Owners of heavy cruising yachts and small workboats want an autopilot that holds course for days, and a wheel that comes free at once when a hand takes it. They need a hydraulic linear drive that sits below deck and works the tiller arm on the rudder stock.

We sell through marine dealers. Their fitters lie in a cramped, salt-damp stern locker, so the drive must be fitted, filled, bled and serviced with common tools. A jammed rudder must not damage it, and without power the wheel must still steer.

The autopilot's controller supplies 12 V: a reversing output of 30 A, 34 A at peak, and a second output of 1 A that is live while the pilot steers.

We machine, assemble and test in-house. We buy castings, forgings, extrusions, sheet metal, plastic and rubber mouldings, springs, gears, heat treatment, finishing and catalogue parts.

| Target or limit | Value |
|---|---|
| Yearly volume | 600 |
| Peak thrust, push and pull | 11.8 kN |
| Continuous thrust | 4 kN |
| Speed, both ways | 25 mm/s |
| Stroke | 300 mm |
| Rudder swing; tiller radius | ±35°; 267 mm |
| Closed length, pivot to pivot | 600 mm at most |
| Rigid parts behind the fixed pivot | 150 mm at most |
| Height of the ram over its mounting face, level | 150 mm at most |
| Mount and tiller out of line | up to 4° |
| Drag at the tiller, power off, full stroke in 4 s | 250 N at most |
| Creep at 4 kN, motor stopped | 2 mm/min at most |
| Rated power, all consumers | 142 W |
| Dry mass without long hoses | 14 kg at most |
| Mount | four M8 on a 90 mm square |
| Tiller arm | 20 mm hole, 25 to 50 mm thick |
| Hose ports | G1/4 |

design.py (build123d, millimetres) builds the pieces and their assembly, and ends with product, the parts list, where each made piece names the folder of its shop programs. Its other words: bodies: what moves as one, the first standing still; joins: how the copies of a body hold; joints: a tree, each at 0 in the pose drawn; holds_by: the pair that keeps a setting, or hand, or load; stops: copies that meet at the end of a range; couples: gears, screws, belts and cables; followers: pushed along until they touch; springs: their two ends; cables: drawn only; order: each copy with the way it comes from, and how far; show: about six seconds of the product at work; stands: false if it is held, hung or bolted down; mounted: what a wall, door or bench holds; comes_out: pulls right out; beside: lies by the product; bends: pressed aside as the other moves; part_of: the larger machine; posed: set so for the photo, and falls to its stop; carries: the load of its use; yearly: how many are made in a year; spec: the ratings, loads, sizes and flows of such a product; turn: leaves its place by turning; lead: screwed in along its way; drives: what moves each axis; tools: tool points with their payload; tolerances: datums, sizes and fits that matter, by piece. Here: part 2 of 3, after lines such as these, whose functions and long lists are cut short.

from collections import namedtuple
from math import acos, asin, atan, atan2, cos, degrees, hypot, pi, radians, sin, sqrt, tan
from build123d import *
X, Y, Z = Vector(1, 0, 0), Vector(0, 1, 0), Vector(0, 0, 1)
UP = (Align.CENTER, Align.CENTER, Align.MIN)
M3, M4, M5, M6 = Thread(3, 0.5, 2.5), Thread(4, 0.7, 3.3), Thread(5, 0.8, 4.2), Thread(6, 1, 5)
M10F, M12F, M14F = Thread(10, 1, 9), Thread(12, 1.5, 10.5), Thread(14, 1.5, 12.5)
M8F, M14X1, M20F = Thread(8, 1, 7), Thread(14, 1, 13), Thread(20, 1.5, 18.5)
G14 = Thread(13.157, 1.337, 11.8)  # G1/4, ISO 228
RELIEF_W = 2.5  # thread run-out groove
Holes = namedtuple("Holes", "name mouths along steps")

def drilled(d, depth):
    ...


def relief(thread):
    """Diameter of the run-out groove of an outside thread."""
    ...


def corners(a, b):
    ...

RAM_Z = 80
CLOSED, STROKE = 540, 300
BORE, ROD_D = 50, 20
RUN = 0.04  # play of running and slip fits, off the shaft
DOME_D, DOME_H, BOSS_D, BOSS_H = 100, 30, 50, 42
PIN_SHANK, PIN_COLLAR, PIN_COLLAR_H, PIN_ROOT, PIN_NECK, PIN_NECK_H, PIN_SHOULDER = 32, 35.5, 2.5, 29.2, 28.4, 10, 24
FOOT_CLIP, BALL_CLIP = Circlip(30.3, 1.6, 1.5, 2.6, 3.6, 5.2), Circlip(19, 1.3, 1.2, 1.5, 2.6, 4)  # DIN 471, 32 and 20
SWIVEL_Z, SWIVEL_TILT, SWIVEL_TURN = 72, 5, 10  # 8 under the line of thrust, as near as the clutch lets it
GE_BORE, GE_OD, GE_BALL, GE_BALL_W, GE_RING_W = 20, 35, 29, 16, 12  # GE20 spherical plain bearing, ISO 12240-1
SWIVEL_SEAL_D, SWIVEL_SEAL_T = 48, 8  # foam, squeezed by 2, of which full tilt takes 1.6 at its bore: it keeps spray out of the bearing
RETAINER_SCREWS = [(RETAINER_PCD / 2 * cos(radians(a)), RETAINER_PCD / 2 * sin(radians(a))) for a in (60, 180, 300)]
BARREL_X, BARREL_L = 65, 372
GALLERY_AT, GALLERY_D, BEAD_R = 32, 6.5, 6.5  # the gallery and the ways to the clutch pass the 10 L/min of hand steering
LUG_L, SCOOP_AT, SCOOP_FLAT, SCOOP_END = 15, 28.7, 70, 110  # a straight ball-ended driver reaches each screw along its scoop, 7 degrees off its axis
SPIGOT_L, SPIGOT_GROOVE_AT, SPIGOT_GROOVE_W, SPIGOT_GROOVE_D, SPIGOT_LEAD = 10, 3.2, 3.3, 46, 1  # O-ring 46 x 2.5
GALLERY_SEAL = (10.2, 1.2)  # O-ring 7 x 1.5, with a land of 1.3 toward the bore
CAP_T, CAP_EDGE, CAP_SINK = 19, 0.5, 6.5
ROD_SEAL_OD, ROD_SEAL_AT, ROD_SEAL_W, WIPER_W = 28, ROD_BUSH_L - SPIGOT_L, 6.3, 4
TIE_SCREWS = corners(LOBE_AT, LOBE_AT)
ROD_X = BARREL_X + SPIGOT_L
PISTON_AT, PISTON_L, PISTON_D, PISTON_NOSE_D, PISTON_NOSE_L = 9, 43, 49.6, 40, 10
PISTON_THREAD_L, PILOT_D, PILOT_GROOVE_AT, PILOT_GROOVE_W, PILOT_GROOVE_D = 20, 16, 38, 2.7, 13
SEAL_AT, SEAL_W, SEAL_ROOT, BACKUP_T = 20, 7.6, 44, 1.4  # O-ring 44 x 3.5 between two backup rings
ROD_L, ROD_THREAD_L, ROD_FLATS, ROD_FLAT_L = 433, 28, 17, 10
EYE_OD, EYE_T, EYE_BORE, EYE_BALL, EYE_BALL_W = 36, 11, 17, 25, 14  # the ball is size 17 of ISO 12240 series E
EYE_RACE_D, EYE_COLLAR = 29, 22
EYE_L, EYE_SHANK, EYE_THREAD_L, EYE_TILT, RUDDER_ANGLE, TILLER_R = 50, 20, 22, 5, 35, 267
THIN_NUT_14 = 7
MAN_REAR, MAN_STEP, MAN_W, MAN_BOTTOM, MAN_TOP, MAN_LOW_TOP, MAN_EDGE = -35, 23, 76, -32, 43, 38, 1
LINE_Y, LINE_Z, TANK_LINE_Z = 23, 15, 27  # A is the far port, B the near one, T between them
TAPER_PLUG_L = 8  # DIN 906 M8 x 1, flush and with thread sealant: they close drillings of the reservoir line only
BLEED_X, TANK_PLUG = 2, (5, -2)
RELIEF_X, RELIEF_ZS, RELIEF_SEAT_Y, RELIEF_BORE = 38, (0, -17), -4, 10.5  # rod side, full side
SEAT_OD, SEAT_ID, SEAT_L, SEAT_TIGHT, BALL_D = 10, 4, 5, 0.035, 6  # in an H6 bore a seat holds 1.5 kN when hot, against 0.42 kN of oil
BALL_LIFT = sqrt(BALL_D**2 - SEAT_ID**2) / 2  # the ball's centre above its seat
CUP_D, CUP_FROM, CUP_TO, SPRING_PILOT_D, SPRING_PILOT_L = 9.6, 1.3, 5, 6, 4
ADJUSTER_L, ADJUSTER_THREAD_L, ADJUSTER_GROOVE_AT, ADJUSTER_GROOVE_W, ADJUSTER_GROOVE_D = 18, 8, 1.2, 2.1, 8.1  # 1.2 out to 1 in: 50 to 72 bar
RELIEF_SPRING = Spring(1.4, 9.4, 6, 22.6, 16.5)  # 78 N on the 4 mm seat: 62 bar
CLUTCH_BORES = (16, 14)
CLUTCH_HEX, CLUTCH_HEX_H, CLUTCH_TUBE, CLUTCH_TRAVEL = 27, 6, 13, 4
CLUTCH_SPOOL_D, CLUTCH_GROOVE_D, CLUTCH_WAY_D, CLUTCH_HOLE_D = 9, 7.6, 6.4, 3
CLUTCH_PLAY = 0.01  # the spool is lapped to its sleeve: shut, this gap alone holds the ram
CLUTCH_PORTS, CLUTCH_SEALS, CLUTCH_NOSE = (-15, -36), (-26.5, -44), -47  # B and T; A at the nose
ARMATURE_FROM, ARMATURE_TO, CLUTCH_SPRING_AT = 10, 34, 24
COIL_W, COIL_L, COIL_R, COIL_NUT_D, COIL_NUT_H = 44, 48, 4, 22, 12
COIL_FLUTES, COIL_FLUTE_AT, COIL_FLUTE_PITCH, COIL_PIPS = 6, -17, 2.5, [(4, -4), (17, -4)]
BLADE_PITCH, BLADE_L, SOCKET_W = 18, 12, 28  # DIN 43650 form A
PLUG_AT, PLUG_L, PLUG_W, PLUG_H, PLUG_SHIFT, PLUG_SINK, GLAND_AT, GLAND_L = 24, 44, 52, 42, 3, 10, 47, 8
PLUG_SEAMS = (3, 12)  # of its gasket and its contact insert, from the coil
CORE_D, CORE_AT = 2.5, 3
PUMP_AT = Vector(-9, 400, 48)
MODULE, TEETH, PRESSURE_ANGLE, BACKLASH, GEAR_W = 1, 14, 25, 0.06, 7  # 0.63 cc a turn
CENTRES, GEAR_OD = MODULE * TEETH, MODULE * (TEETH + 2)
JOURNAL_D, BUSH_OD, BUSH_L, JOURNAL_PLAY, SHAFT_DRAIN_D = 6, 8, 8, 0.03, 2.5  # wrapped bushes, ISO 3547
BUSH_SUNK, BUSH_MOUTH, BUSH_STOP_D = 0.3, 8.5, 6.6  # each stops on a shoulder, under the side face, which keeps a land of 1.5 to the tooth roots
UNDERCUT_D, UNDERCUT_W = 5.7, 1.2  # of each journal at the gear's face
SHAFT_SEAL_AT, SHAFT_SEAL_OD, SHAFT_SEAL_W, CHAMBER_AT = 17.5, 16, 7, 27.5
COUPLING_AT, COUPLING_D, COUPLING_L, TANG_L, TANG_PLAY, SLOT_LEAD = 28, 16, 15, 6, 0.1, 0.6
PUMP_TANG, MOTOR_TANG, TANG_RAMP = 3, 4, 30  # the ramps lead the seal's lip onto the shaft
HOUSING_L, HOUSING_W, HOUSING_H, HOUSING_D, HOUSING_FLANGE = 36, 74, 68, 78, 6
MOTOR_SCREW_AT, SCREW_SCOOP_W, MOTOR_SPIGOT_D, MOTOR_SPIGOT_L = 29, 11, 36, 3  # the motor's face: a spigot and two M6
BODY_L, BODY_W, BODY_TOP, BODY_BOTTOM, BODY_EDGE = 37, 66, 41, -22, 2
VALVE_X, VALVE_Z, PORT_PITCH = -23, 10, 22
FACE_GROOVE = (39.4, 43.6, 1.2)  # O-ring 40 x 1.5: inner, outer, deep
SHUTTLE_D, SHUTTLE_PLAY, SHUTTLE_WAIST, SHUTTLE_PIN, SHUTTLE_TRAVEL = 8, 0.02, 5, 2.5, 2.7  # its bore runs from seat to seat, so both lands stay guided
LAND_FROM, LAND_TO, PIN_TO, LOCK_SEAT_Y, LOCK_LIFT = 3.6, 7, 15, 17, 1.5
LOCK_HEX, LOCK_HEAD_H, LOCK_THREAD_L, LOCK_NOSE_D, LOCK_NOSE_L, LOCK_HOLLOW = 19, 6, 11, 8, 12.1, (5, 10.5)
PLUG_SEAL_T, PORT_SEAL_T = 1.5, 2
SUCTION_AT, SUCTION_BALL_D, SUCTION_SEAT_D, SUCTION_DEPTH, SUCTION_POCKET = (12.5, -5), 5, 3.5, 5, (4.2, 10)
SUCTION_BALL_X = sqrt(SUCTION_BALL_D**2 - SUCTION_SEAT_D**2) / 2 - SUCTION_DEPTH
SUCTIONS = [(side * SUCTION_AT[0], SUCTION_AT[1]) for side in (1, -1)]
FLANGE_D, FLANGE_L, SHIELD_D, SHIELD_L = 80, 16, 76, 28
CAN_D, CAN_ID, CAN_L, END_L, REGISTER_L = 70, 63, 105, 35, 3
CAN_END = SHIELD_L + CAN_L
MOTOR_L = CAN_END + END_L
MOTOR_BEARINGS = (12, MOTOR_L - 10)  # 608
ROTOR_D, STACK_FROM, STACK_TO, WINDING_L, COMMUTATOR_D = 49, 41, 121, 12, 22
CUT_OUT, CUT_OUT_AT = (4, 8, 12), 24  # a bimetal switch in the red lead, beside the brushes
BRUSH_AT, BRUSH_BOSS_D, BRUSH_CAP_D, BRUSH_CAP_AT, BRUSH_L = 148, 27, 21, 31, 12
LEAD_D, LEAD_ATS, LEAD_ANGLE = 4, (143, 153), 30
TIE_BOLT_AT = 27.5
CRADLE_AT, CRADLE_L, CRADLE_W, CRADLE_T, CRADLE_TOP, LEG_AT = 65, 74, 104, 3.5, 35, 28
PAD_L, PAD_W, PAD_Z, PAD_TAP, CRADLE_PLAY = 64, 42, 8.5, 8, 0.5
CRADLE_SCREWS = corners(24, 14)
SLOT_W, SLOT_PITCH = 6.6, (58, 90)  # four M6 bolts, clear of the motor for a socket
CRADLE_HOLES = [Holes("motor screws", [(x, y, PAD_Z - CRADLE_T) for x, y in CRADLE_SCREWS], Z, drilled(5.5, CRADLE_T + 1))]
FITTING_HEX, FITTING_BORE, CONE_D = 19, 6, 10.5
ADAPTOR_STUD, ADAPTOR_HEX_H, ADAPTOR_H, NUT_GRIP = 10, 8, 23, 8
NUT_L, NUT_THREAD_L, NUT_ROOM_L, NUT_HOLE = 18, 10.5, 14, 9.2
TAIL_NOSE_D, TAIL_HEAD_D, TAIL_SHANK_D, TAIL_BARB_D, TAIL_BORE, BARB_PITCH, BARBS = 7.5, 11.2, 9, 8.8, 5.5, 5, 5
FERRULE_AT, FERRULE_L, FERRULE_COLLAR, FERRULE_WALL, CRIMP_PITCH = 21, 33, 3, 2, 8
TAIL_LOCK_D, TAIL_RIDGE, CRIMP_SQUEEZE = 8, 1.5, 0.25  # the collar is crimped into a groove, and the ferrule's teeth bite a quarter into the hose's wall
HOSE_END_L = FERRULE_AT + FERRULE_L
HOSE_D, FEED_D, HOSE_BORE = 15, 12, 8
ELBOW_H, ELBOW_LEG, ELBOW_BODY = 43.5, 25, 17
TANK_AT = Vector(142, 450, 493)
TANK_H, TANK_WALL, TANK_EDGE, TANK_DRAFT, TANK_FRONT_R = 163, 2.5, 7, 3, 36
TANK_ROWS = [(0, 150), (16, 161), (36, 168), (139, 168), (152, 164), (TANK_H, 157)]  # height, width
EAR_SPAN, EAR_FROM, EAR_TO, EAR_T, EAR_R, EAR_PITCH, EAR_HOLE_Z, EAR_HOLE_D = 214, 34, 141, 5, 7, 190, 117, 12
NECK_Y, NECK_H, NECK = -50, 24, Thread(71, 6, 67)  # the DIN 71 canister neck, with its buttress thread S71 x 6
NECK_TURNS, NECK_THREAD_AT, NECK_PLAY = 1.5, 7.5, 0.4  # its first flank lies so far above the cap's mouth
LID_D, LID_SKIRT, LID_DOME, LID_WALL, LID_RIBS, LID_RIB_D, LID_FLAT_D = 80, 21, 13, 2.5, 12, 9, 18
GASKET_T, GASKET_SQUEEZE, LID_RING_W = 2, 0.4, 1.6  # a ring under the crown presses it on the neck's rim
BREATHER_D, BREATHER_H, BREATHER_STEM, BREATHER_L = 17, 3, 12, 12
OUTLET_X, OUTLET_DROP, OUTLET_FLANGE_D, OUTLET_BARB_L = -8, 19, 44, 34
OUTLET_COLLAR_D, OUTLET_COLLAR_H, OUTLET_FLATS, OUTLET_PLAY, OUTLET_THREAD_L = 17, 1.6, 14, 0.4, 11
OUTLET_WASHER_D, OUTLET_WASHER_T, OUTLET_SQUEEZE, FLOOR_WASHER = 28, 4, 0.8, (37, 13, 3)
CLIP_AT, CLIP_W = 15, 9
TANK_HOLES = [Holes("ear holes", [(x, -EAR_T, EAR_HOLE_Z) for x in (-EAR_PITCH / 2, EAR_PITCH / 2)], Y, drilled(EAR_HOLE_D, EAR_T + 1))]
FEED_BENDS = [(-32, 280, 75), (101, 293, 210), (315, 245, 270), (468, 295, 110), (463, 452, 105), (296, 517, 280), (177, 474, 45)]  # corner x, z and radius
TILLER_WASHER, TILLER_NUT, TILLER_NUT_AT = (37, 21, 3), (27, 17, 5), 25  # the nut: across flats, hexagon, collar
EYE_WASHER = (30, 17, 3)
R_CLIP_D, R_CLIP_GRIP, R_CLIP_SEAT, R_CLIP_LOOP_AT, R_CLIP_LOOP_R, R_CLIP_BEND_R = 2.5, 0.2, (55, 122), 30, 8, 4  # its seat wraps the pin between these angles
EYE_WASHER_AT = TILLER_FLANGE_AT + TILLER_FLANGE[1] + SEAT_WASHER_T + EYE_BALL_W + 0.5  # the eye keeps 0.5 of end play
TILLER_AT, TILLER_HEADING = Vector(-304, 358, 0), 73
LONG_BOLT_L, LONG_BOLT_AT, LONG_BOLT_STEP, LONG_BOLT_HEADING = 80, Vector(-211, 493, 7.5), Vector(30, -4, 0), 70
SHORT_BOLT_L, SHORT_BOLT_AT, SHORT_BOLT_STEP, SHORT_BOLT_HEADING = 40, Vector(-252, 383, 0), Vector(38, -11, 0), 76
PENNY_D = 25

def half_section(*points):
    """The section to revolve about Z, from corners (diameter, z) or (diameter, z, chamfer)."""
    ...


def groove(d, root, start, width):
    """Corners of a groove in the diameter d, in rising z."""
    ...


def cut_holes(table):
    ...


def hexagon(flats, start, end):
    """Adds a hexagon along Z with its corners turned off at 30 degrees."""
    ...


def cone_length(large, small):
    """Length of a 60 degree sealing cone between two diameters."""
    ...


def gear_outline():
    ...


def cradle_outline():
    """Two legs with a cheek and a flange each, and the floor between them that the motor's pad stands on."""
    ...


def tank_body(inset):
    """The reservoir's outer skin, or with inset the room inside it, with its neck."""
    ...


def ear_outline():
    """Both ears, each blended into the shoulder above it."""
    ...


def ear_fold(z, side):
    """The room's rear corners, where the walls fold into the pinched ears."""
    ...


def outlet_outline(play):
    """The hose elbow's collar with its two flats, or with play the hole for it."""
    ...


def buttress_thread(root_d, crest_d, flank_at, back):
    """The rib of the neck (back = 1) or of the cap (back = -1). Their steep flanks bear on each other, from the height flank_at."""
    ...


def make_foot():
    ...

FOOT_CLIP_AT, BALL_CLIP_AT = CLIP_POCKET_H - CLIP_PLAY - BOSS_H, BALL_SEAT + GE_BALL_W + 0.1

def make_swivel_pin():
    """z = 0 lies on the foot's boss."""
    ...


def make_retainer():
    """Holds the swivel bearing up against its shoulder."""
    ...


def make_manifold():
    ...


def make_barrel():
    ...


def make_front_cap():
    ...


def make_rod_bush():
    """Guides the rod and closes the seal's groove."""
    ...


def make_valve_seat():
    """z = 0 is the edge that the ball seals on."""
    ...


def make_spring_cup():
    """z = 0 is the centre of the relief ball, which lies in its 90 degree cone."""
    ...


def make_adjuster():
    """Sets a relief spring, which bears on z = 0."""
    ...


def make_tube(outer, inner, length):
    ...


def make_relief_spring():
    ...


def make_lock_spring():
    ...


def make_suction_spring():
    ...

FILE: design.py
DRIVE_END, IDLER_END, TANG_AT = COUPLING_AT + TANG_L - 0.2, GEAR_W + BUSH_L, COUPLING_AT - 0.5
DRAIN_AT = (GEAR_W + BUSH_SUNK + BUSH_L + SHAFT_SEAL_AT) / 2
DRIVE_GEAR_HOLES = [Holes("seal drain", [(0, JOURNAL_D / 2, DRAIN_AT)], -Y, drilled(1.5, JOURNAL_D / 2))]


def gear_blank(end):
    """A pump gear's blank from z = 0 to its width, on its shaft."""
    d = JOURNAL_D - JOURNAL_PLAY
    return make_turned(
        (0, -BUSH_L), (d, -BUSH_L, 0.5), (d, -UNDERCUT_W), (UNDERCUT_D, -UNDERCUT_W), (UNDERCUT_D, 0), (GEAR_OD, 0), (GEAR_OD, GEAR_W),
        (UNDERCUT_D, GEAR_W), (UNDERCUT_D, GEAR_W + UNDERCUT_W), (d, GEAR_W + UNDERCUT_W), (d, end, 0.5), (0, end))


def gear_with_shaft(end, drain_end):
    """The shaft is drilled to drain the far bush."""
    with BuildPart() as part:
        add(gear_blank(end))
        with BuildSketch():
            Circle(GEAR_OD / 2 + 1)
            add(gear_outline(), mode=Mode.SUBTRACT)
        extrude(amount=GEAR_W, mode=Mode.SUBTRACT)
        cut_holes([Holes("drain", [(0, 0, -BUSH_L)], Z, drilled(SHAFT_DRAIN_D, BUSH_L + drain_end))])
    return part.part


def make_drive_gear():
    with BuildPart() as part:
        add(gear_with_shaft(DRIVE_END, DRAIN_AT + 1))
        with BuildSketch(Plane.YZ):
            flat, beyond = PUMP_TANG / 2, 2
            Polygon((flat, TANG_AT), (flat + beyond, TANG_AT - beyond / tan(radians(TANG_RAMP))), (flat + beyond, DRIVE_END + 1), (flat, DRIVE_END + 1), align=None)
            mirror(about=Plane.YZ)
        extrude(amount=JOURNAL_D, both=True, mode=Mode.SUBTRACT)
        cut_holes(DRIVE_GEAR_HOLES)
    return part.part


def make_idler_gear():
    return gear_with_shaft(IDLER_END, IDLER_END + 0.5)


def make_shuttle():
    """Delivery pressure drives it across: the leading land opens the returning side to T, then its pin unseats that side's lock ball."""
    d = SHUTTLE_D - SHUTTLE_PLAY
    half = [(SHUTTLE_WAIST, LAND_FROM), (d, LAND_FROM), (d, LAND_TO, 0.3), (SHUTTLE_PIN, LAND_TO, 0.5), (SHUTTLE_PIN, PIN_TO, 0.3), (0, PIN_TO)]
    with BuildPart() as part:
        revolve(half_section(*[(p[0], -p[1], *p[2:]) for p in reversed(half)], *half), Axis.Z)
    return part.part


def make_lock_plug():
    """z = 0 bears on its seal, which a collar centres; the nose houses the spring and stops the ball."""
    hollow_d, hollow_l = LOCK_HOLLOW
    with BuildPart() as part:
        hexagon(LOCK_HEX, 0, LOCK_HEAD_H)
        revolve(half_section(
            (0, hollow_l - LOCK_NOSE_L), (hollow_d, hollow_l - LOCK_NOSE_L), (hollow_d, -LOCK_NOSE_L), (LOCK_NOSE_D, -LOCK_NOSE_L, 0.4), (LOCK_NOSE_D, -LOCK_THREAD_L),
            (M12F.d, -LOCK_THREAD_L, 1), *groove(M12F.d, relief(M12F), -PLUG_SEAL_T - RELIEF_W, RELIEF_W), (M12F.d, 0), (0, 0)), Axis.Z)
    return part.part


def coupling_blank():
    with BuildPart() as part:
        Cylinder(COUPLING_D / 2, COUPLING_L, align=UP)
        chamfer(part.edges().filter_by(GeomType.CIRCLE), 0.5)
    return part.part


def slot_section(tang):
    """A slot for that tang from y = 0 up, with a lead-in at its mouth."""
    half = (tang + TANG_PLAY) / 2
    with BuildSketch() as section:
        Polygon((-half - SLOT_LEAD, 0), (half + SLOT_LEAD, 0), (half, SLOT_LEAD), (half, TANG_L), (-half, TANG_L), (-half, SLOT_LEAD), align=None)
    return section.sketch


def make_coupling():
    """Crossed slots take the tangs of pump and motor."""
    with BuildPart() as part:
        add(coupling_blank())
        extrude(Plane.YZ * slot_section(PUMP_TANG), COUPLING_D, both=True, mode=Mode.SUBTRACT)
        extrude(Plane((0, 0, COUPLING_L), x_dir=X, z_dir=Y) * slot_section(MOTOR_TANG), COUPLING_D, both=True, mode=Mode.SUBTRACT)
    return part.part


def make_pump_foot():
    with BuildPart() as part:
        extrude(cradle_outline(), CRADLE_L / 2, both=True)
        with BuildSketch():
            with Locations(*corners(SLOT_PITCH[0] / 2, SLOT_PITCH[1] / 2 + 5)):
                SlotCenterToCenter(10, SLOT_W, rotation=90)
        extrude(amount=CRADLE_T, mode=Mode.SUBTRACT)
        cut_holes(CRADLE_HOLES)
    return part.part


# ================================================================ made pieces: reservoir
def tank_skin():
    """The reservoir's outside, as its mould has it."""
    with BuildPart() as part:
        add(tank_body(0))
        extrude(ear_outline(), EAR_T)
        with Locations((0, NECK_Y, TANK_H + NECK_H - LID_SKIRT)):
            add(buttress_thread(NECK.core, NECK.d, NECK_THREAD_AT, 1))
    return part.part


def make_reservoir():
    with BuildPart() as part:
        add(tank_skin())
        add(tank_body(TANK_WALL), mode=Mode.SUBTRACT)
        side = TANK_ROWS[2][1] / 2 - TANK_WALL
        loft([ear_fold(EAR_FROM + 2, side), ear_fold(EAR_TO, side), ear_fold(EAR_TO + EAR_R - 1, side - 3)], ruled=True, mode=Mode.SUBTRACT)
        with Locations((0, NECK_Y, TANK_H + NECK_H - LID_SKIRT)):  # the wall follows the thread a little
            bore = NECK.core - 2 * TANK_WALL
            add(buttress_thread(bore, bore + 0.6, NECK_THREAD_AT + 1, 1), mode=Mode.SUBTRACT)
        cut_holes(TANK_HOLES)
        extrude(Pos(OUTLET_X, NECK_Y) * outlet_outline(OUTLET_PLAY), TANK_WALL + 1, mode=Mode.SUBTRACT)
    return part.part


# ================================================================ bought pieces
def make_turned(*points):
    with BuildPart() as part:
        revolve(half_section(*points), Axis.Z)
    return part.part


def make_o_ring(bore, cord):
    with BuildPart() as part:
        Torus((bore + cord) / 2, cord / 2)
    return part.part


def make_ball(d):
    with BuildPart() as part:
        Sphere(d / 2)
    return part.part


def make_bush(bore, outer, length):
    return make_turned((bore, 0, 0.2), (outer, 0, 0.3), (outer, length, 0.3), (bore, length, 0.2))


def make_lip_seal(shaft, outer, width):
    """A U section that is open toward z = 0, its lip drawn into the shaft."""
    mid = (shaft + outer) / 2
    return make_turned((shaft - 0.8, 1.3), (shaft - 0.8, 0.4), (shaft + 1.6, 0), (mid, 0.6 * width), (outer - 1.6, 0), (outer, 0), (outer, width), (shaft + 0.2, width), (shaft + 0.2, 0.5 * width))


def make_split_ring(outer, inner, width):
    with BuildPart() as part:
        add(make_tube(outer, inner, width))
        Box(outer, 0.3, width, align=(Align.MIN, Align.CENTER, Align.MIN), mode=Mode.SUBTRACT)
    return part.part


def shank(d, length):
    lead = min(0.6, 0.12 * d)
    revolve(half_section((0, -length), (d, -length, lead), (d, 0), (0, 0)), Axis.Z)


def socket(flats, top, depth):
    with BuildSketch(Plane.XY.offset(top)) as key:
        RegularPolygon(flats / 2, 6, major_radius=False)
    extrude(key.sketch, -depth, mode=Mode.SUBTRACT)


def make_cap_screw(d, length, head, flats, height=None):
    height = height or d
    with BuildPart() as part:
        revolve(half_section((0, 0), (head, 0), (head, height, 0.5), (0, height)), Axis.Z)
        shank(d, length)
        socket(flats, height, 0.55 * d)
    return part.part


def make_button_screw(d, length, head, height, flats):
    with BuildPart() as part:
        with BuildSketch(Plane.XZ):
            with BuildLine():
                crown = RadiusArc((0.2 * head, height), (head / 2, 0.15 * height), 0.6 * head)
                Polyline(crown @ 1, (head / 2, 0), (0, 0), (0, height), crown @ 0)
            make_face()
        revolve(axis=Axis.Z)
        shank(d, length)
        socket(flats, height, 0.6 * height)
    return part.part


def make_countersunk_screw(d, length, flats):
    head = 2.24 * d
    with BuildPart() as part:
        revolve(half_section((0, -length), (d, -length, 0.4), (d, (d - head) / 2), (head, 0), (0, 0)), Axis.Z)
        socket(flats, 0, 0.44 * d)
    return part.part


def make_circlip(clip):
    r = clip.groove / 2
    with BuildPart() as part:
        with BuildSketch():
            with Locations((-clip.back / 4, 0)):
                Circle(r + 0.75 * clip.back)
            with Locations(*[(r + 0.4 * clip.lug, side * 0.65 * clip.lug) for side in (-1, 1)]):
                Circle(clip.lug / 2)
                Circle(clip.lug / 4, mode=Mode.SUBTRACT)
            Circle(r, mode=Mode.SUBTRACT)
            Rectangle(2 * r, 0.5 * clip.lug, align=(Align.MIN, Align.CENTER), mode=Mode.SUBTRACT)
        extrude(amount=clip.thickness)
    return part.part


def make_bore_circlip(clip):
    r = clip.groove / 2
    with BuildPart() as part:
        with BuildSketch():
            Circle(r)
            with Locations((clip.back / 4, 0)):
                Circle(r - 0.75 * clip.back, mode=Mode.SUBTRACT)
            with Locations(*[(r - 0.65 * clip.lug, side * 0.65 * clip.lug) for side in (-1, 1)]):
                Circle(0.42 * clip.lug)
                Circle(0.2 * clip.lug, mode=Mode.SUBTRACT)
            Rectangle(2 * r, 0.6 * clip.lug, align=(Align.MIN, Align.CENTER), mode=Mode.SUBTRACT)
        extrude(amount=clip.thickness)
    return part.part


def make_taper_plug():
    with BuildPart() as part:
        shank(M8F.d, TAPER_PLUG_L)
        socket(4, 0, 4)
    return part.part


def make_bolt(d, length, flats, height):
    with BuildPart() as part:
        hexagon(flats, 0, height)
        shank(d, length)
    return part.part


def make_nut(d, flats, height, collar=0):
    with BuildPart() as part:
        hexagon(flats, 0, height)
        if collar:
            revolve(half_section((0, height), (0.94 * flats, height), (0.94 * flats, height + collar, 0.07 * flats), (0, height + collar)), Axis.Z)
        Cylinder(d / 2, height + collar, align=UP, mode=Mode.SUBTRACT)
    return part.part


def make_pivot_ball(bore, sphere, width):
    with BuildPart() as part:
        Sphere(sphere / 2)
        Cylinder(sphere, width, mode=Mode.INTERSECT)
        revolve(half_section((0, -width / 2), (bore + 1, -width / 2), (bore, 0.5 - width / 2), (bore, width / 2 - 0.5), (bore + 1, width / 2), (0, width / 2)), Axis.Z, mode=Mode.SUBTRACT)
    return part.part


def make_swivel_ring():
    with BuildPart() as part:
        Cylinder(GE_OD / 2, GE_RING_W)
        chamfer(part.edges().filter_by(GeomType.CIRCLE), 0.4)
        Sphere(GE_BALL / 2 + RUN, mode=Mode.SUBTRACT)
    return part.part


def make_rod_end():
    with BuildPart() as part:
        Sphere(EYE_OD / 2)
        revolve(Plane.YZ * half_section(
            (0, -EYE_L), (EYE_COLLAR, -EYE_L, 0.6), (EYE_COLLAR, ROD_FLAT_L - 2 - EYE_L), (EYE_SHANK, ROD_FLAT_L - 1 - EYE_L), (EYE_SHANK, -21), (EYE_T - 1, -14), (0, -14)), Axis.X)
        with Locations(*[(0, 0, side * (EYE_T / 2 + 10)) for side in (-1, 1)]):
            Cylinder(EYE_OD / 2 + 1, 20, mode=Mode.SUBTRACT)
        with BuildSketch(*[Plane.XY.offset(side * EYE_T / 2) for side in (-1, 1)]):  # the seam of the swaged race
            Circle(EYE_RACE_D / 2 + 0.3)
            Circle(EYE_RACE_D / 2 - 0.3, mode=Mode.SUBTRACT)
        extrude(amount=0.3, both=True, mode=Mode.SUBTRACT)
        with Locations(*[(-EYE_L, side * (EYE_SHANK / 2 + 1.5), 0) for side in (-1, 1)]):
            Box(2 * ROD_FLAT_L, 4, EYE_COLLAR, mode=Mode.SUBTRACT)
        Sphere(EYE_BALL / 2 + RUN, mode=Mode.SUBTRACT)
        revolve(Plane.YZ * half_section((0, -EYE_L), (M14F.d, -EYE_L), (M14F.d, EYE_THREAD_L - EYE_L), (0, EYE_THREAD_L + 3 - EYE_L)), Axis.X, mode=Mode.SUBTRACT)
    return part.part


CLUTCH_TOP = CLUTCH_HEX_H + COIL_L


def cross_holes(count, length):
    """The cartridge's radial holes at B and T."""
    for z in CLUTCH_PORTS:
        for k in range(count // 2):
            with Locations(Pos(Z=z) * Rot(Z=360 * k / count)):
                Cylinder(CLUTCH_HOLE_D / 2, length, rotation=(90, 0, 0), mode=Mode.SUBTRACT)


def make_clutch_sleeve():
    """The cartridge's sleeve, hexagon and core tube."""
    outer_seal, inner_seal = (z - PILOT_GROOVE_W / 2 for z in CLUTCH_SEALS)
    large, small = (d - RUN for d in CLUTCH_BORES)
    with BuildPart() as part:
        hexagon(CLUTCH_HEX, 0, CLUTCH_HEX_H)
        revolve(half_section((20.8, 0), (25, 0), (25, 1.2), (20.8, 1.2)), Axis.Z, mode=Mode.SUBTRACT)
        revolve(half_section(
            (0, CLUTCH_NOSE), (small, CLUTCH_NOSE, 0.4), *groove(small, 11, inner_seal, PILOT_GROOVE_W), (small, -40.5), (12, -40.5), (12, -32), (large, -32, 0.4),
            *groove(large, 13, outer_seal, PILOT_GROOVE_W), (large, -21), (13, -21), (13, -9.5), (M20F.d, -9.5, 1), (M20F.d, 0), (CLUTCH_TUBE, 0),
            (CLUTCH_TUBE, CLUTCH_TOP - 1), (M12F.d, CLUTCH_TOP - 1), (M12F.d, CLUTCH_TOP + 8, 0.8), (0, CLUTCH_TOP + 8)), Axis.Z)
        revolve(half_section(
            (0, CLUTCH_NOSE), (CLUTCH_SPOOL_D, CLUTCH_NOSE), (CLUTCH_SPOOL_D, ARMATURE_FROM), (10.5, ARMATURE_FROM),
            (10.5, ARMATURE_TO + CLUTCH_TRAVEL), (0, ARMATURE_TO + CLUTCH_TRAVEL)), Axis.Z, mode=Mode.SUBTRACT)
        cross_holes(6, 15)
    return part.part


def make_clutch_spool():
    """Hollow to port A; at rest its two grooves lie under the holes of B and T."""
    d = CLUTCH_SPOOL_D - CLUTCH_PLAY
    grooves = [corner for z in reversed(CLUTCH_PORTS) for corner in groove(d, CLUTCH_GROOVE_D, z - CLUTCH_HOLE_D / 2 - 0.1, CLUTCH_HOLE_D + 0.2)]
    with BuildPart() as part:
        revolve(half_section(
            (CLUTCH_WAY_D, CLUTCH_NOSE + 1), (d, CLUTCH_NOSE + 1, 0.3), *grooves, (d, ARMATURE_FROM), (10.3, ARMATURE_FROM), (10.3, ARMATURE_TO),
            (7, ARMATURE_TO), (7, CLUTCH_SPRING_AT), (4.5, CLUTCH_SPRING_AT), (4.5, CLUTCH_PORTS[0] + 5), (CLUTCH_WAY_D, CLUTCH_PORTS[0] + 4)), Axis.Z)
        cross_holes(4, 10)
    return part.part


BLADES = [(-BLADE_PITCH / 2, 0), (BLADE_PITCH / 2, 0), (0, -12)]  # minus, plus, earth


def make_coil():
    """Along Z about its middle, with its three blades toward +X."""
    with BuildPart() as part:
        Box(COIL_W, COIL_W, COIL_L)
        fillet(part.edges().filter_by(Axis.Z), COIL_R)
        fillet(part.faces().filter_by(Plane.XY).edges(), 1)
        with Locations(*[(COIL_FLUTE_AT + k * COIL_FLUTE_PITCH, side * COIL_W / 2, 0) for k in range(COIL_FLUTES) for side in (-1, 1)]):
            Box(1.2, 1.2, COIL_L - 4, mode=Mode.SUBTRACT)
        with Locations(*[(x, COIL_W / 2, z) for x, z in COIL_PIPS]):
            Cylinder(1.5, 1.2, rotation=(90, 0, 0))
        with BuildSketch(Plane.YZ.offset(COIL_W / 2)):
            RectangleRounded(SOCKET_W, SOCKET_W, 2)
        extrude(amount=PLUG_AT - COIL_W / 2)
        with BuildSketch(Plane.YZ.offset(PLUG_AT)):
            with Locations(*BLADES[:2]):
                Rectangle(0.8, 6.3)
            with Locations(BLADES[2]):
                Rectangle(6.3, 0.8)
        extrude(amount=BLADE_L)
        with Locations(Plane.YZ.offset(PLUG_AT)):
            Hole(M3.d / 2, 9)
        Cylinder(CLUTCH_TUBE / 2 + 0.1, COIL_L, mode=Mode.SUBTRACT)
    return part.part


def make_coil_nut():
    with BuildPart() as part:
        Cylinder(COIL_NUT_D / 2, COIL_NUT_H, align=UP)
        fillet(part.edges().group_by(Axis.Z)[-1], 2)
        with PolarLocations(COIL_NUT_D / 2 + 0.5, 12):
            Cylinder(1.3, COIL_NUT_H, align=UP, mode=Mode.SUBTRACT)
        Cylinder(M12F.d / 2, COIL_NUT_H - 2, align=UP, mode=Mode.SUBTRACT)
    return part.part


def make_coil_plug():
    """Connector box in the coil's frame, with its gland toward +Z."""
    middle, front = (PLUG_AT + PLUG_L / 2, 0, PLUG_SHIFT), PLUG_SHIFT + PLUG_W / 2
    with BuildPart() as part:
        with Locations(middle):
            Box(PLUG_L, PLUG_H, PLUG_W)
        fillet(part.edges(), 3)
        with BuildSketch(*[Plane.YZ.offset(PLUG_AT + x + 0.5) for x in PLUG_SEAMS]):
            with Locations((0, PLUG_SHIFT)):
                Rectangle(PLUG_H + 2, PLUG_W + 2)
                RectangleRounded(PLUG_H - 1.2, PLUG_W - 1.2, 2.4, mode=Mode.SUBTRACT)
        extrude(amount=0.8, mode=Mode.SUBTRACT)
        with Locations(middle):
            Box(PLUG_L - 12, PLUG_H - 5, PLUG_W - 5, mode=Mode.SUBTRACT)
        with Locations((GLAND_AT, 0, front)):
            hexagon(17, 0, GLAND_L)
            with Locations((0, -CORE_AT, 0), (0, CORE_AT, 0)):
                Cylinder(CORE_D / 2 + 0.05, 3 * GLAND_L, mode=Mode.SUBTRACT)
        with BuildSketch(Plane.YZ.offset(PLUG_AT)):
            with Locations(*BLADES[:2]):
                Rectangle(0.8, 6.5)
            with Locations(BLADES[2]):
                Rectangle(6.5, 0.8)
        extrude(amount=BLADE_L, mode=Mode.SUBTRACT)
        with Locations(Plane.YZ.offset(PLUG_AT + PLUG_L)):
            Cylinder(4.5, PLUG_SINK + 3, align=(Align.CENTER, Align.CENTER, Align.MAX))
            CounterBoreHole(1.7, 3.2, PLUG_SINK)
    return part.part


def make_drive_shield():
    inner, outer, deep = FACE_GROOVE
    seat = MOTOR_BEARINGS[0]
    with BuildPart() as part:
        revolve(half_section(
            (20, -MOTOR_SPIGOT_L), (MOTOR_SPIGOT_D - RUN, -MOTOR_SPIGOT_L, 0.5), (MOTOR_SPIGOT_D - RUN, 0), (inner, 0), (inner, deep), (outer, deep), (outer, 0),
            (FLANGE_D, 0, 1), (FLANGE_D, FLANGE_L, 1), (SHIELD_D, FLANGE_L), (SHIELD_D, SHIELD_L, 1.5), (CAN_ID, SHIELD_L), (CAN_ID, SHIELD_L + REGISTER_L),
            (CAN_ID - 3, SHIELD_L + REGISTER_L), (CAN_ID - 3, seat + 8), (22, seat + 8), (22, seat), (17, seat), (17, 9), (20, 9)), Axis.Z)
        with Locations((MOTOR_SCREW_AT, 0, 0), (-MOTOR_SCREW_AT, 0, 0)):
            Cylinder(M6.d / 2, 12, align=UP, mode=Mode.SUBTRACT)
        with Locations((0, TIE_BOLT_AT, seat), (0, -TIE_BOLT_AT, seat)):
            Cylinder(M4.d / 2, 8, align=UP, mode=Mode.SUBTRACT)
    return part.part


PAD_HOLES = [Vector(y, PAD_Z - PUMP_AT.Z, CRADLE_AT + x) for x, y in CRADLE_SCREWS]


def make_can():
    with BuildPart() as part:
        with Locations((0, 0, SHIELD_L)):
            Cylinder(CAN_D / 2, CAN_L, align=UP)
        with Locations((0, 0, CRADLE_AT)):
            Box(PAD_W, PUMP_AT.Z - PAD_Z, PAD_L, align=(Align.CENTER, Align.MAX, Align.CENTER))
        Cylinder(CAN_ID / 2, CAN_END, align=UP, mode=Mode.SUBTRACT)
        with Locations(*[Plane(p, z_dir=Y) for p in PAD_HOLES]):
            Cylinder(M5.d / 2, PAD_TAP, align=UP, mode=Mode.SUBTRACT)
    return part.part


def make_magnet():
    with BuildPart() as part:
        revolve(Rot(Z=-65) * half_section((ROTOR_D + 1.5, STACK_FROM - 3), (CAN_ID, STACK_FROM - 3), (CAN_ID, STACK_TO + 3), (ROTOR_D + 1.5, STACK_TO + 3)), Axis.Z, 130)
    return part.part


LEAD_WAY = Vector(-sin(radians(LEAD_ANGLE)), -cos(radians(LEAD_ANGLE)), 0)


def make_brush_shield():
    seat = MOTOR_BEARINGS[1]
    with BuildPart() as part:
        revolve(half_section(
            (CAN_ID - 3, CAN_END - REGISTER_L), (CAN_ID, CAN_END - REGISTER_L), (CAN_ID, CAN_END), (CAN_D, CAN_END), (CAN_D, MOTOR_L, 2), (0, MOTOR_L),
            (0, seat + 8), (17, seat + 8), (17, seat + 7), (22, seat + 7), (22, seat), (CAN_ID - 3, seat)), Axis.Z)
        for side in (-1, 1):
            outward = Plane((0, 0, BRUSH_AT), x_dir=Z, z_dir=side * X)
            revolve(outward * half_section((0, 13), (14, 13), (14, 26), (18, 29), (BRUSH_BOSS_D, 29), (BRUSH_BOSS_D, CAN_D / 2 + 0.5, 0.5), (0, CAN_D / 2 + 0.5)), outward.location.z_axis)
            with Locations(outward.offset(BRUSH_CAP_AT)):
                Cylinder(BRUSH_CAP_D / 2, 10, align=UP, mode=Mode.SUBTRACT)
            with Locations(outward):
                Box(10.1, 6.1, BRUSH_CAP_AT, align=UP, mode=Mode.SUBTRACT)
        with Locations((0, TIE_BOLT_AT, MOTOR_L), (0, -TIE_BOLT_AT, MOTOR_L)):
            CounterBoreHole(2.1, 3.7, 4, 12)
        with Locations(*[Plane(LEAD_WAY * (CAN_D / 2) + Z * z, z_dir=LEAD_WAY) for z in LEAD_ATS]):
            Cylinder(3.2, 16, mode=Mode.SUBTRACT)
    return part.part


def make_armature():
    tang_at, end = COUPLING_AT + COUPLING_L - TANG_L + 0.2 - HOUSING_L, MOTOR_BEARINGS[1] + 7
    with BuildPart() as part:
        revolve(half_section(
            (0, tang_at), (8, tang_at, 0.5), (8, MOTOR_BEARINGS[0] + 7), (11, MOTOR_BEARINGS[0] + 7), (11, STACK_FROM - WINDING_L), (42, STACK_FROM - WINDING_L, 6), (42, STACK_FROM),
            (ROTOR_D, STACK_FROM), (ROTOR_D, STACK_TO), (42, STACK_TO), (42, STACK_TO + WINDING_L, 6), (11, STACK_TO + WINDING_L), (11, BRUSH_AT - 12), (COMMUTATOR_D, BRUSH_AT - 12),
            (COMMUTATOR_D, BRUSH_AT + 7), (11, BRUSH_AT + 7), (11, MOTOR_BEARINGS[1]), (8, MOTOR_BEARINGS[1]), (8, end), (0, end)), Axis.Z)
        with Locations(*[(side * (MOTOR_TANG / 2 + 2), 0, tang_at) for side in (-1, 1)]):
            Box(4, 10, TANG_L + 0.3, align=UP, mode=Mode.SUBTRACT)
        with PolarLocations(ROTOR_D / 2, 12):
            with Locations((0, 0, STACK_FROM)):
                Box(5, 2.5, STACK_TO - STACK_FROM, align=UP, mode=Mode.SUBTRACT)
    return part.part


def make_cut_out():
    """Its face toward +X takes the red lead."""
    with BuildPart() as part:
        Box(*CUT_OUT, align=(Align.MAX, Align.CENTER, Align.CENTER))
        fillet(part.edges().filter_by(Axis.Z), 1)
    return part.part


def make_brush():
    with BuildPart() as part:
        with Locations((0, 0, COMMUTATOR_D / 2 - 1)):
            Box(10, 6, BRUSH_L + 1, align=UP)
        Cylinder(COMMUTATOR_D / 2 + 0.02, 12, rotation=(0, 90, 0), mode=Mode.SUBTRACT)
    return part.part


def make_brush_cap():
    with BuildPart() as part:
        Cylinder(BRUSH_CAP_D / 2, 7, align=UP)
        fillet(part.edges().group_by(Axis.Z)[-1], 1.5)
        with Locations((0, 0, 7)):
            Box(BRUSH_CAP_D - 6, 2, 3, mode=Mode.SUBTRACT)
    return part.part


def male_cone_end(start, end):
    """Corners of a G1/4 male end with its 60 degree seat, from the run-out at start round to the bore."""
    return [(relief(G14), start), (relief(G14), start + RELIEF_W), (G14.d, start + RELIEF_W), (G14.d, end, 0.9), (CONE_D, end), (FITTING_BORE, end - cone_length(CONE_D, FITTING_BORE))]


def make_adaptor():
    """z = 0 is the port's face. The stud is not undercut, so it centres its bonded seal."""
    hex_top = PORT_SEAL_T + ADAPTOR_HEX_H
    with BuildPart() as part:
        hexagon(FITTING_HEX, PORT_SEAL_T, hex_top)
        Cylinder(FITTING_BORE / 2, ADAPTOR_H, align=UP, mode=Mode.SUBTRACT)
        revolve(half_section((FITTING_BORE, -ADAPTOR_STUD), (G14.d, -ADAPTOR_STUD, 0.9), (G14.d, hex_top), *male_cone_end(hex_top, ADAPTOR_H)), Axis.Z)
    return part.part


def make_union_nut():
    """z = 0 is its mouth, as for the tail and the ferrules."""
    with BuildPart() as part:
        hexagon(FITTING_HEX, 0, NUT_L)
        revolve(half_section(
            (0, 0), (G14.d + 0.6, 0), (G14.d, 0.3), (G14.d, NUT_THREAD_L), (G14.core, NUT_THREAD_L), (G14.core, NUT_ROOM_L),
            (NUT_HOLE, NUT_ROOM_L), (NUT_HOLE, NUT_L), (0, NUT_L)), Axis.Z, mode=Mode.SUBTRACT)
    return part.part


TAIL_NOSE = NUT_GRIP - cone_length(CONE_D, TAIL_NOSE_D)
TAIL_HEAD = NUT_GRIP + cone_length(TAIL_HEAD_D, CONE_D)
COLLAR_END = FERRULE_AT + FERRULE_COLLAR
HOSE_AT = COLLAR_END + TAIL_RIDGE
BARB_ATS = [HOSE_AT + 2 + k * BARB_PITCH for k in range(BARBS)]
CRIMP_RINGS = [HOSE_AT + 2.5 + k * CRIMP_PITCH for k in range(3)]

def make_hose_tail():
    barbs = [corner for z in BARB_ATS for corner in ((HOSE_BORE, z), (TAIL_BARB_D, z), (HOSE_BORE, z + BARB_PITCH / 2))]
    with BuildPart() as part:
        revolve(half_section(
            (TAIL_BORE, TAIL_NOSE), (TAIL_NOSE_D, TAIL_NOSE), (TAIL_HEAD_D, TAIL_HEAD), (TAIL_HEAD_D, NUT_ROOM_L), (TAIL_SHANK_D, NUT_ROOM_L),
            *groove(TAIL_SHANK_D, TAIL_LOCK_D, FERRULE_AT - 0.2, FERRULE_COLLAR + 0.2), (TAIL_SHANK_D, HOSE_AT, 0.3), (HOSE_BORE, HOSE_AT), *barbs,
            (HOSE_BORE, HOSE_END_L - 1, 0.5), (TAIL_BORE, HOSE_END_L - 1)), Axis.Z)
    return part.part


def make_ferrule(hose_d):
    """As crimped on its tail and its hose, with a tooth between each two barbs."""
    d, bore, bite = hose_d + 2 * FERRULE_WALL, hose_d - 0.4, hose_d - CRIMP_SQUEEZE * (hose_d - HOSE_BORE)
    rings = [corner for z in CRIMP_RINGS for corner in groove(d, d - 0.8, z, RELIEF_W)]
    teeth = [corner for z in reversed(BARB_ATS) for corner in ((bore, z + 0.9 * BARB_PITCH), (bite, z + 0.6 * BARB_PITCH), (bore, z + 0.6 * BARB_PITCH))]
    with BuildPart() as part:
        revolve(half_section(
            (TAIL_LOCK_D, FERRULE_AT), (d, FERRULE_AT, 1), *rings, (d, HOSE_END_L - 4), (d - 1.6, HOSE_END_L),
            (bore, HOSE_END_L, 0.5), *teeth, (bore, COLLAR_END), (TAIL_LOCK_D, COLLAR_END)), Axis.Z)
    return part.part


def swivel_fitting(legs):
    """An elbow or tee that screws on an adaptor, in the adaptor's frame."""
    mouth = ADAPTOR_H - NUT_GRIP
    with BuildPart() as part:
        hexagon(FITTING_HEX, mouth, mouth + NUT_L)
        with Locations((0, 0, mouth + NUT_L)):
            Cylinder(6.5, ELBOW_H - mouth - NUT_L, align=UP)
        with BuildPart() as body:
            with Locations((0, 0, ELBOW_H)):
                Box(ELBOW_BODY + 1, ELBOW_BODY, ELBOW_BODY + 1)
            fillet(body.edges(), 2.5)
        revolve(half_section(
            (0, mouth), (G14.d, mouth), (G14.d, mouth + NUT_THREAD_L), (TAIL_HEAD_D, mouth + NUT_THREAD_L), (TAIL_HEAD_D, mouth + TAIL_HEAD), (TAIL_NOSE_D, mouth + TAIL_NOSE),
            (FITTING_BORE, mouth + TAIL_NOSE), (FITTING_BORE, ELBOW_H + 3.5), (0, ELBOW_H + 3.5)), Axis.Z, mode=Mode.SUBTRACT)
        for way in legs:
            leg = Plane((0, 0, ELBOW_H), z_dir=way)
            revolve(leg * half_section((FITTING_BORE, ELBOW_BODY / 2), (relief(G14), ELBOW_BODY / 2), *male_cone_end(ELBOW_BODY / 2, ELBOW_LEG)[1:]), leg.location.z_axis)
            with Locations(leg):
                Cylinder(FITTING_BORE / 2, ELBOW_BODY, align=UP, mode=Mode.SUBTRACT)
    return part.part


OUTLET_SEAT = OUTLET_SQUEEZE - OUTLET_WASHER_T


def make_hose_elbow():
    """z = 0 is the reservoir's underside; the barb points to +X. It has no tap, which could be left shut and lock the helm."""
    barb = Plane((0, 0, -OUTLET_DROP), z_dir=X)
    with BuildPart() as part:
        revolve(half_section(
            (0, -7 - OUTLET_DROP), (14, -7 - OUTLET_DROP, 2), (14, 7 - OUTLET_DROP), (OUTLET_FLANGE_D, -3), (OUTLET_FLANGE_D, 0), (OUTLET_WASHER_D + 4, 0),
            (OUTLET_WASHER_D + 4, OUTLET_SEAT), (M12F.d, OUTLET_SEAT), (M12F.d, TANK_WALL + OUTLET_THREAD_L, 0.8), (0, TANK_WALL + OUTLET_THREAD_L)), Axis.Z)
        extrude(Plane.XY.offset(OUTLET_SEAT) * outlet_outline(0), OUTLET_COLLAR_H - OUTLET_SEAT)
        revolve(barb * half_section((0, 0), (12, 0), (12, 11), (HOSE_BORE, 11), (HOSE_BORE, OUTLET_BARB_L, 0.6), (0, OUTLET_BARB_L)), barb.location.z_axis)
        with Locations((0, 0, -OUTLET_DROP)):
            Sphere(2.6, mode=Mode.SUBTRACT)
        with Locations(barb, Plane((0, 0, -OUTLET_DROP))):
            Cylinder(2.5, OUTLET_BARB_L, align=UP, mode=Mode.SUBTRACT)
    return part.part


LID_TOP, LID_BORE = LID_SKIRT + LID_DOME, NECK.d + 2 * NECK_PLAY


def lid_section(rim, radius, inset):
    """Half the filler cap's outside, or with inset the room in it: a skirt of the radius rim under a low dome."""
    top, shoulder = LID_TOP - inset, LID_SKIRT + 7 - inset
    with BuildSketch(Plane.XZ) as section:
        with BuildLine():
            crown = TangentArc((LID_FLAT_D / 2, top), (rim - 0.3, shoulder), tangent=(1, 0))
            Polyline(crown @ 1, (rim, 0), (0, 0), (0, top), crown @ 0)
        make_face()
        fillet([v for v in section.vertices() if abs(v.Y - shoulder) < 0.01], radius)
    return section.sketch


def make_filler_cap():
    ring, ring_at = NECK.core - TANK_WALL, LID_SKIRT + GASKET_T - GASKET_SQUEEZE
    with BuildPart() as part:
        revolve(lid_section(LID_D / 2, 7, 0), Axis.Z)
        with BuildPart(mode=Mode.PRIVATE) as rib:
            Cone(LID_RIB_D / 2, LID_RIB_D / 2 - 0.6, LID_SKIRT + 1, align=UP)
            fillet(rib.edges().group_by(Axis.Z)[-1], 2.5)
        with PolarLocations(LID_D / 2 - LID_RIB_D / 2 + 2, LID_RIBS):
            add(rib.part)
        revolve(lid_section(LID_BORE / 2, 2, LID_WALL), Axis.Z, mode=Mode.SUBTRACT)
        with Locations((0, 0, ring_at)):
            add(make_tube(ring + LID_RING_W, ring - LID_RING_W, 6))
        add(buttress_thread(LID_BORE, NECK.core + 2 * NECK_PLAY, NECK_THREAD_AT - 0.03, -1))
        Cylinder(BREATHER_STEM / 2, LID_TOP + 1, align=UP, mode=Mode.SUBTRACT)
    return part.part


def make_breather():
    """z = 0 lies on the cap's crown. Air passes side holes in its head and in its closed stem, and a membrane between them."""
    barb = -LID_WALL - 0.05
    with BuildPart() as part:
        revolve(half_section(
            (0, -BREATHER_L), (BREATHER_STEM - 2, -BREATHER_L), (BREATHER_STEM + 1.2, barb - 0.5), (BREATHER_STEM + 1.2, barb), (BREATHER_STEM, barb),
            (BREATHER_STEM, 0), (BREATHER_D, 0), (BREATHER_D, BREATHER_H), (0, BREATHER_H)), Axis.Z)
        fillet(part.edges().group_by(Axis.Z)[-1], 1.2)
        with Locations((0, 0, 1.2 - BREATHER_L)):
            Cylinder(BREATHER_STEM / 2 - 2.5, BREATHER_L + BREATHER_H - 2.4, align=UP, mode=Mode.SUBTRACT)
        with Locations((0, 0, 1), (0, 0, 2.5 - BREATHER_L)):
            Box(3, 2 * BREATHER_D, 1, mode=Mode.SUBTRACT)
    return part.part


def make_hose_clip():
    r = FEED_D / 2
    with BuildPart() as part:
        Cylinder(r + 0.3, CLIP_W, align=UP)
        with Locations((r + 3, 0, CLIP_W / 2)):
            Cylinder(3.5, 11, rotation=(90, 0, 0))
        with Locations(Plane((r + 3, 0, CLIP_W / 2), z_dir=-Y)):
            hexagon(6, 5.5, 9)
        Cylinder(r - 0.4, CLIP_W, align=UP, mode=Mode.SUBTRACT)
    return part.part


TEE_TOP = PUMP_AT + Vector(VALVE_X, 0, BODY_TOP + ELBOW_H + ELBOW_LEG - NUT_GRIP)
OUTLET_AT = TANK_AT + Vector(OUTLET_X, NECK_Y, 0)


def make_feed_hose():
    """From the ferrule on the tee to the barb of the reservoir's elbow."""
    start, barb = TEE_TOP + Z * HOSE_AT, OUTLET_AT - Z * OUTLET_DROP
    with BuildPart() as part:
        with BuildLine() as way:
            FilletPolyline(start, *[(x, PUMP_AT.Y, z) for x, z, _ in FEED_BENDS], barb + X * 11, radius=[r for _, _, r in FEED_BENDS])
        with BuildSketch(Plane(start)):
            Circle(FEED_D / 2)
            Circle(HOSE_BORE / 2, mode=Mode.SUBTRACT)
        sweep(path=way.wire())
    return part.part


def make_r_clip():
    """The straight leg lies along X through the pin. The other's seat is centred on the pin, and springs 2 mm open to pass it."""
    grip, (start, end) = (EYE_BORE + R_CLIP_D) / 2 - R_CLIP_GRIP, R_CLIP_SEAT
    dip_at = Vector(cos(radians(start)), sin(radians(start))) * (grip + R_CLIP_BEND_R)
    span = Vector(R_CLIP_LOOP_AT, R_CLIP_LOOP_R) - dip_at
    slope = degrees(atan2(span.Y, span.X) + asin((R_CLIP_LOOP_R + R_CLIP_BEND_R) / span.length))
    with BuildPart() as part:
        with BuildLine() as way:
            leg = Line((-20, 0), (R_CLIP_LOOP_AT, 0))
            loop = JernArc(leg @ 1, (1, 0), R_CLIP_LOOP_R, 180 + slope)
            back = PolarLine(loop @ 1, sqrt(span.length**2 - (R_CLIP_LOOP_R + R_CLIP_BEND_R)**2), 180 + slope)
            dip = JernArc(back @ 1, back % 1, R_CLIP_BEND_R, start - 90 - slope)
            seat = JernArc(dip @ 1, dip % 1, grip, end - start)
            flare = JernArc(seat @ 1, seat % 1, R_CLIP_BEND_R, 55 - end)
            PolarLine(flare @ 1, 9, 145)
        with BuildSketch(Plane(leg @ 0, z_dir=X)):
            Circle(R_CLIP_D / 2)
        sweep(path=way.wire())
    return part.part


# ================================================================ places
def at(origin, z_dir=Z, x_dir=None):
    """The place with its Z along z_dir."""
    return Location(Plane(Vector(origin), x_dir=x_dir or (Y if abs(Vector(z_dir).X) > 0.9 else X), z_dir=z_dir))


def ram(x, y=0, z=0):
    return Vector(x, y, RAM_Z + z)


def pump(x, y=0, z=0):
    return PUMP_AT + Vector(x, y, z)


def motor(length, y=0, z=0):
    return pump(HOUSING_L + length, y, z)


def lying(origin, heading, lean=0):
    """A kit piece on the floor, its Z toward heading and leaning up by lean."""
    way = Vector(cos(radians(heading)) * cos(radians(lean)), sin(radians(heading)) * cos(radians(lean)), sin(radians(lean)))
    return at(origin, way, Vector(sin(radians(heading)), -cos(radians(heading)), 0))


def up(height):
    return Pos(Z=height)


CAP_X = BARREL_X + BARREL_L
SWIVEL, EYE = Vector(0, 0, SWIVEL_Z), ram(CLOSED)
CLUTCH = at(ram(0, -MAN_W / 2, LINE_Z), -Y)
COIL = CLUTCH * up(CLUTCH_HEX_H + COIL_L / 2)
RELIEF_BALLS = [ram(RELIEF_X, RELIEF_SEAT_Y + BALL_LIFT, z) for z in RELIEF_ZS]
RELIEFS = [at(p, Y) for p in RELIEF_BALLS]
ADJUSTERS = [p * up(CUP_TO + RELIEF_SPRING.fitted) for p in RELIEFS]
BLEEDS = [at(ram(BLEED_X, y, MAN_TOP)) for y in (LINE_Y, -LINE_Y)]
BLANKS = [at(ram(*TANK_PLUG, MAN_TOP)), at(ram(RELIEF_X, 0, MAN_BOTTOM), -Z)]
RAM_PORTS = [at(ram(MAN_REAR, y, z), -X) for y, z in ((LINE_Y, LINE_Z), (0, TANK_LINE_Z), (-LINE_Y, LINE_Z))]  # A, T, B
PUMP_PORTS = [at(pump(VALVE_X, y, BODY_TOP)) for y in (PORT_PITCH, 0, -PORT_PITCH)]  # A, T, B
HOSE_ENDS = [*[p * up(ADAPTOR_H - NUT_GRIP) for p in RAM_PORTS], *[at(p.position + Vector(NUT_GRIP - ELBOW_LEG, 0, ELBOW_H), -X, Z) for p in PUMP_PORTS], at(TEE_TOP)]
LOCKS = [at(pump(VALVE_X, 0, VALVE_Z), way) for way in (Y, -Y)]
SUCTION_BALLS = [pump(SUCTION_BALL_X, y, z) for y, z in SUCTIONS]
MOTOR = at(motor(0), X)
BRUSHES = [at(motor(BRUSH_AT), way) for way in (Y, -Y)]
LEAD_OUT = Vector(0, LEAD_WAY.X, LEAD_WAY.Y)
LID = at(TANK_AT + Vector(0, NECK_Y, TANK_H + NECK_H - LID_SKIRT))
TILLER_LEAN = degrees(atan((EYE_WASHER[0] - TILLER_WASHER[0]) / 2 / (EYE_WASHER_AT - TILLER_NUT_AT)))
TILLER = lying(TILLER_AT + Z * (TILLER_WASHER[0] / 2 - (TILLER_NUT_AT + TILLER_WASHER[2]) * sin(radians(TILLER_LEAN))), TILLER_HEADING, TILLER_LEAN) * Rot(Z=20)
LONG_BOLTS = [lying(LONG_BOLT_AT + LONG_BOLT_STEP * k, LONG_BOLT_HEADING) * Rot(Z=30) for k in range(4)]
SHORT_NUT_AT = SHORT_BOLT_L - 9
SHORT_LEAN = degrees(atan((PENNY_D / 2 - 5) / (SHORT_NUT_AT + 3.6)))
SHORT_BOLTS = [lying(SHORT_BOLT_AT + SHORT_BOLT_STEP * k + Z * (PENNY_D / 2 + 0.1), SHORT_BOLT_HEADING, SHORT_LEAN) for k in range(4)]
FLIP = Rot(180, 0, 0)

if __name__ == "__main__":
    ring_46, ring_7, ring_13, ring_40, ring_8 = make_o_ring(46, 2.5), make_o_ring(7, 1.5), make_o_ring(13, 2), make_o_ring(40, 1.5), make_o_ring(8, 1.5)
    seat, ball, cup, adjuster, relief_spring = make_valve_seat(), make_ball(BALL_D), make_spring_cup(), make_adjuster(), make_relief_spring()
    lock_spring, lock_plug, suction_ball, suction_spring = make_lock_spring(), make_lock_plug(), make_ball(SUCTION_BALL_D), make_suction_spring()
    adaptor, union_nut, tail, hose_ferrule, elbow = make_adaptor(), make_union_nut(), make_hose_tail(), make_ferrule(HOSE_D), swivel_fitting([-X])
    hose_end = make_tube(HOSE_D, HOSE_BORE, HOSE_END_L - HOSE_AT)
    port_seal, plug_seal, lock_seal = make_tube(20.6, 13.2, PORT_SEAL_T), make_tube(16, 10.1, PLUG_SEAL_T), make_tube(18, 12.1, PLUG_SEAL_T)
    bleed_screw, taper_plug = make_cap_screw(M10F.d, 8, 14, 5, 3), make_taper_plug()
    barrel_screw, cap_screw, motor_screw, body_screw = make_cap_screw(6, 30, 10, 5), make_cap_screw(6, 25, 10, 5), make_cap_screw(6, 16, 10, 5), make_cap_screw(5, 45, 8.5, 4)
    retainer_screw, cradle_screw, tie_bolt = make_countersunk_screw(4, 12, 2.5), make_button_screw(5, 10, 9.5, 2.75, 3), make_cap_screw(4, 150, 7, 3)
    rod_nut, backup_ring = make_nut(14, 21, THIN_NUT_14), make_split_ring(BORE - RUN, SEAL_ROOT + RUN, BACKUP_T)
    pump_bush, dowel = make_bush(JOURNAL_D, BUSH_OD, BUSH_L), make_turned((0, 0), (4, 0, 0.4), (4, 12, 0.4), (0, 12))
    magnet, brush, brush_spring, brush_cap = make_magnet(), make_brush(), make_tube(5.6, 4.8, BRUSH_CAP_AT - BRUSH_L - COMMUTATOR_D / 2), make_brush_cap()
    inner_ring, outer_ring, grommet = make_tube(12.5, 8, 7), make_tube(22, 12.6, 7), make_tube(6.4, LEAD_D, 7)
    long_bolt, long_washer, long_nut = make_bolt(8, LONG_BOLT_L, 13, 5.3), make_tube(15, 8.4, 1.6), make_nut(8, 13, 6.8, 2.4)
    short_bolt, short_washer, short_nut = make_bolt(6, SHORT_BOLT_L, 10, 4), make_tube(PENNY_D, 6.4, 1.6), make_nut(6, 10, 5.2, 1.8)
    ring_middle = SPIGOT_GROOVE_AT + SPIGOT_GROOVE_W / 2
    piston_at = at(ram(ROD_X + PISTON_AT), X)

    assembly = Compound(children=[
        Pos() * make_foot(),  # Foot-1
        up(BOSS_H) * make_swivel_pin(),  # Swivel pin-1
        up(BOSS_H + FOOT_CLIP_AT - FOOT_CLIP.thickness) * make_circlip(FOOT_CLIP),  # Foot circlip-1
        up(BOSS_H) * make_tube(SWIVEL_SEAL_D, PIN_COLLAR + 0.5, SWIVEL_SEAL_T),  # Swivel seal-1
        at(SWIVEL) * make_pivot_ball(GE_BORE, GE_BALL, GE_BALL_W),  # Swivel ball-1
        at(SWIVEL) * make_swivel_ring(),  # Swivel ring-1
        up(BOSS_H + BALL_CLIP_AT) * make_circlip(BALL_CLIP),  # Ball circlip-1
        at(ram(0, 0, MAN_BOTTOM)) * make_retainer(),  # Retainer-1
        *[at(ram(x, y, MAN_BOTTOM + 0.12), -Z) * retainer_screw for x, y in RETAINER_SCREWS],  # Retainer screw
        at(ram(0)) * make_manifold(),  # Manifold-1
        *[p * up(-BALL_LIFT) * seat for p in RELIEFS],  # Valve seat
        *[p * ball for p in RELIEFS],  # Valve ball
        *[p * cup for p in RELIEFS],  # Spring cup
        *[p * up(CUP_TO) * relief_spring for p in RELIEFS],  # Relief spring
        *[p * adjuster for p in ADJUSTERS],  # Adjuster
        *[p * up(ADJUSTER_GROOVE_AT + ADJUSTER_GROOVE_W / 2) * ring_8 for p in ADJUSTERS],  # Adjuster ring
        *[p * plug_seal for p in BLEEDS],  # Plug seal
        *[p * up(PLUG_SEAL_T) * bleed_screw for p in BLEEDS],  # Bleed screw
        *[p * taper_plug for p in BLANKS],  # Blanking plug
        CLUTCH * make_clutch_sleeve(),  # Clutch sleeve-1
        CLUTCH * make_clutch_spool(),  # Clutch spool-1
        CLUTCH * up(CLUTCH_SPRING_AT) * make_tube(6.5, 5.3, ARMATURE_TO + CLUTCH_TRAVEL - CLUTCH_SPRING_AT),  # Clutch spring-1
        CLUTCH * up(0.6) * make_o_ring(21, 1.5),  # Clutch face ring-1
        CLUTCH * up(CLUTCH_SEALS[0]) * ring_13,  # Small ring-1
        CLUTCH * up(CLUTCH_SEALS[1]) * make_o_ring(11, 2),  # Clutch nose ring-1
        COIL * make_coil(),  # Coil-1
        CLUTCH * up(CLUTCH_TOP) * make_coil_nut(),  # Coil nut-1
        COIL * make_coil_plug(),  # Coil plug-1
        COIL * at(X * (PLUG_AT + PLUG_L - PLUG_SINK), X) * make_button_screw(3, 40, 5.6, 2.4, 2),  # Plug screw-1
        at(ram(BARREL_X), X) * make_barrel(),  # Barrel-1
        *[at(ram(x), X) * ring_46 for x in (BARREL_X + ring_middle, CAP_X - ring_middle)],  # Barrel ring
        *[at(ram(x, -GALLERY_AT), X) * ring_7 for x in (BARREL_X - GALLERY_SEAL[1] / 2, CAP_X + GALLERY_SEAL[1] / 2)],  # Gallery ring
        *[at(ram(BARREL_X + LUG_L, y, z), X) * barrel_screw for y, z in TIE_SCREWS],  # Barrel screw
        at(ram(CAP_X), X) * make_front_cap(),  # Front cap-1
        *[at(ram(CAP_X + CAP_T - CAP_SINK, y, z), X) * cap_screw for y, z in TIE_SCREWS],  # Cap screw
        at(ram(CAP_X - SPIGOT_L), X) * make_rod_bush(),  # Rod bush-1
        at(ram(CAP_X + ROD_SEAL_AT + 0.6), X) * make_lip_seal(ROD_D, ROD_SEAL_OD + 0.4, ROD_SEAL_W - 0.6),  # Rod seal-1
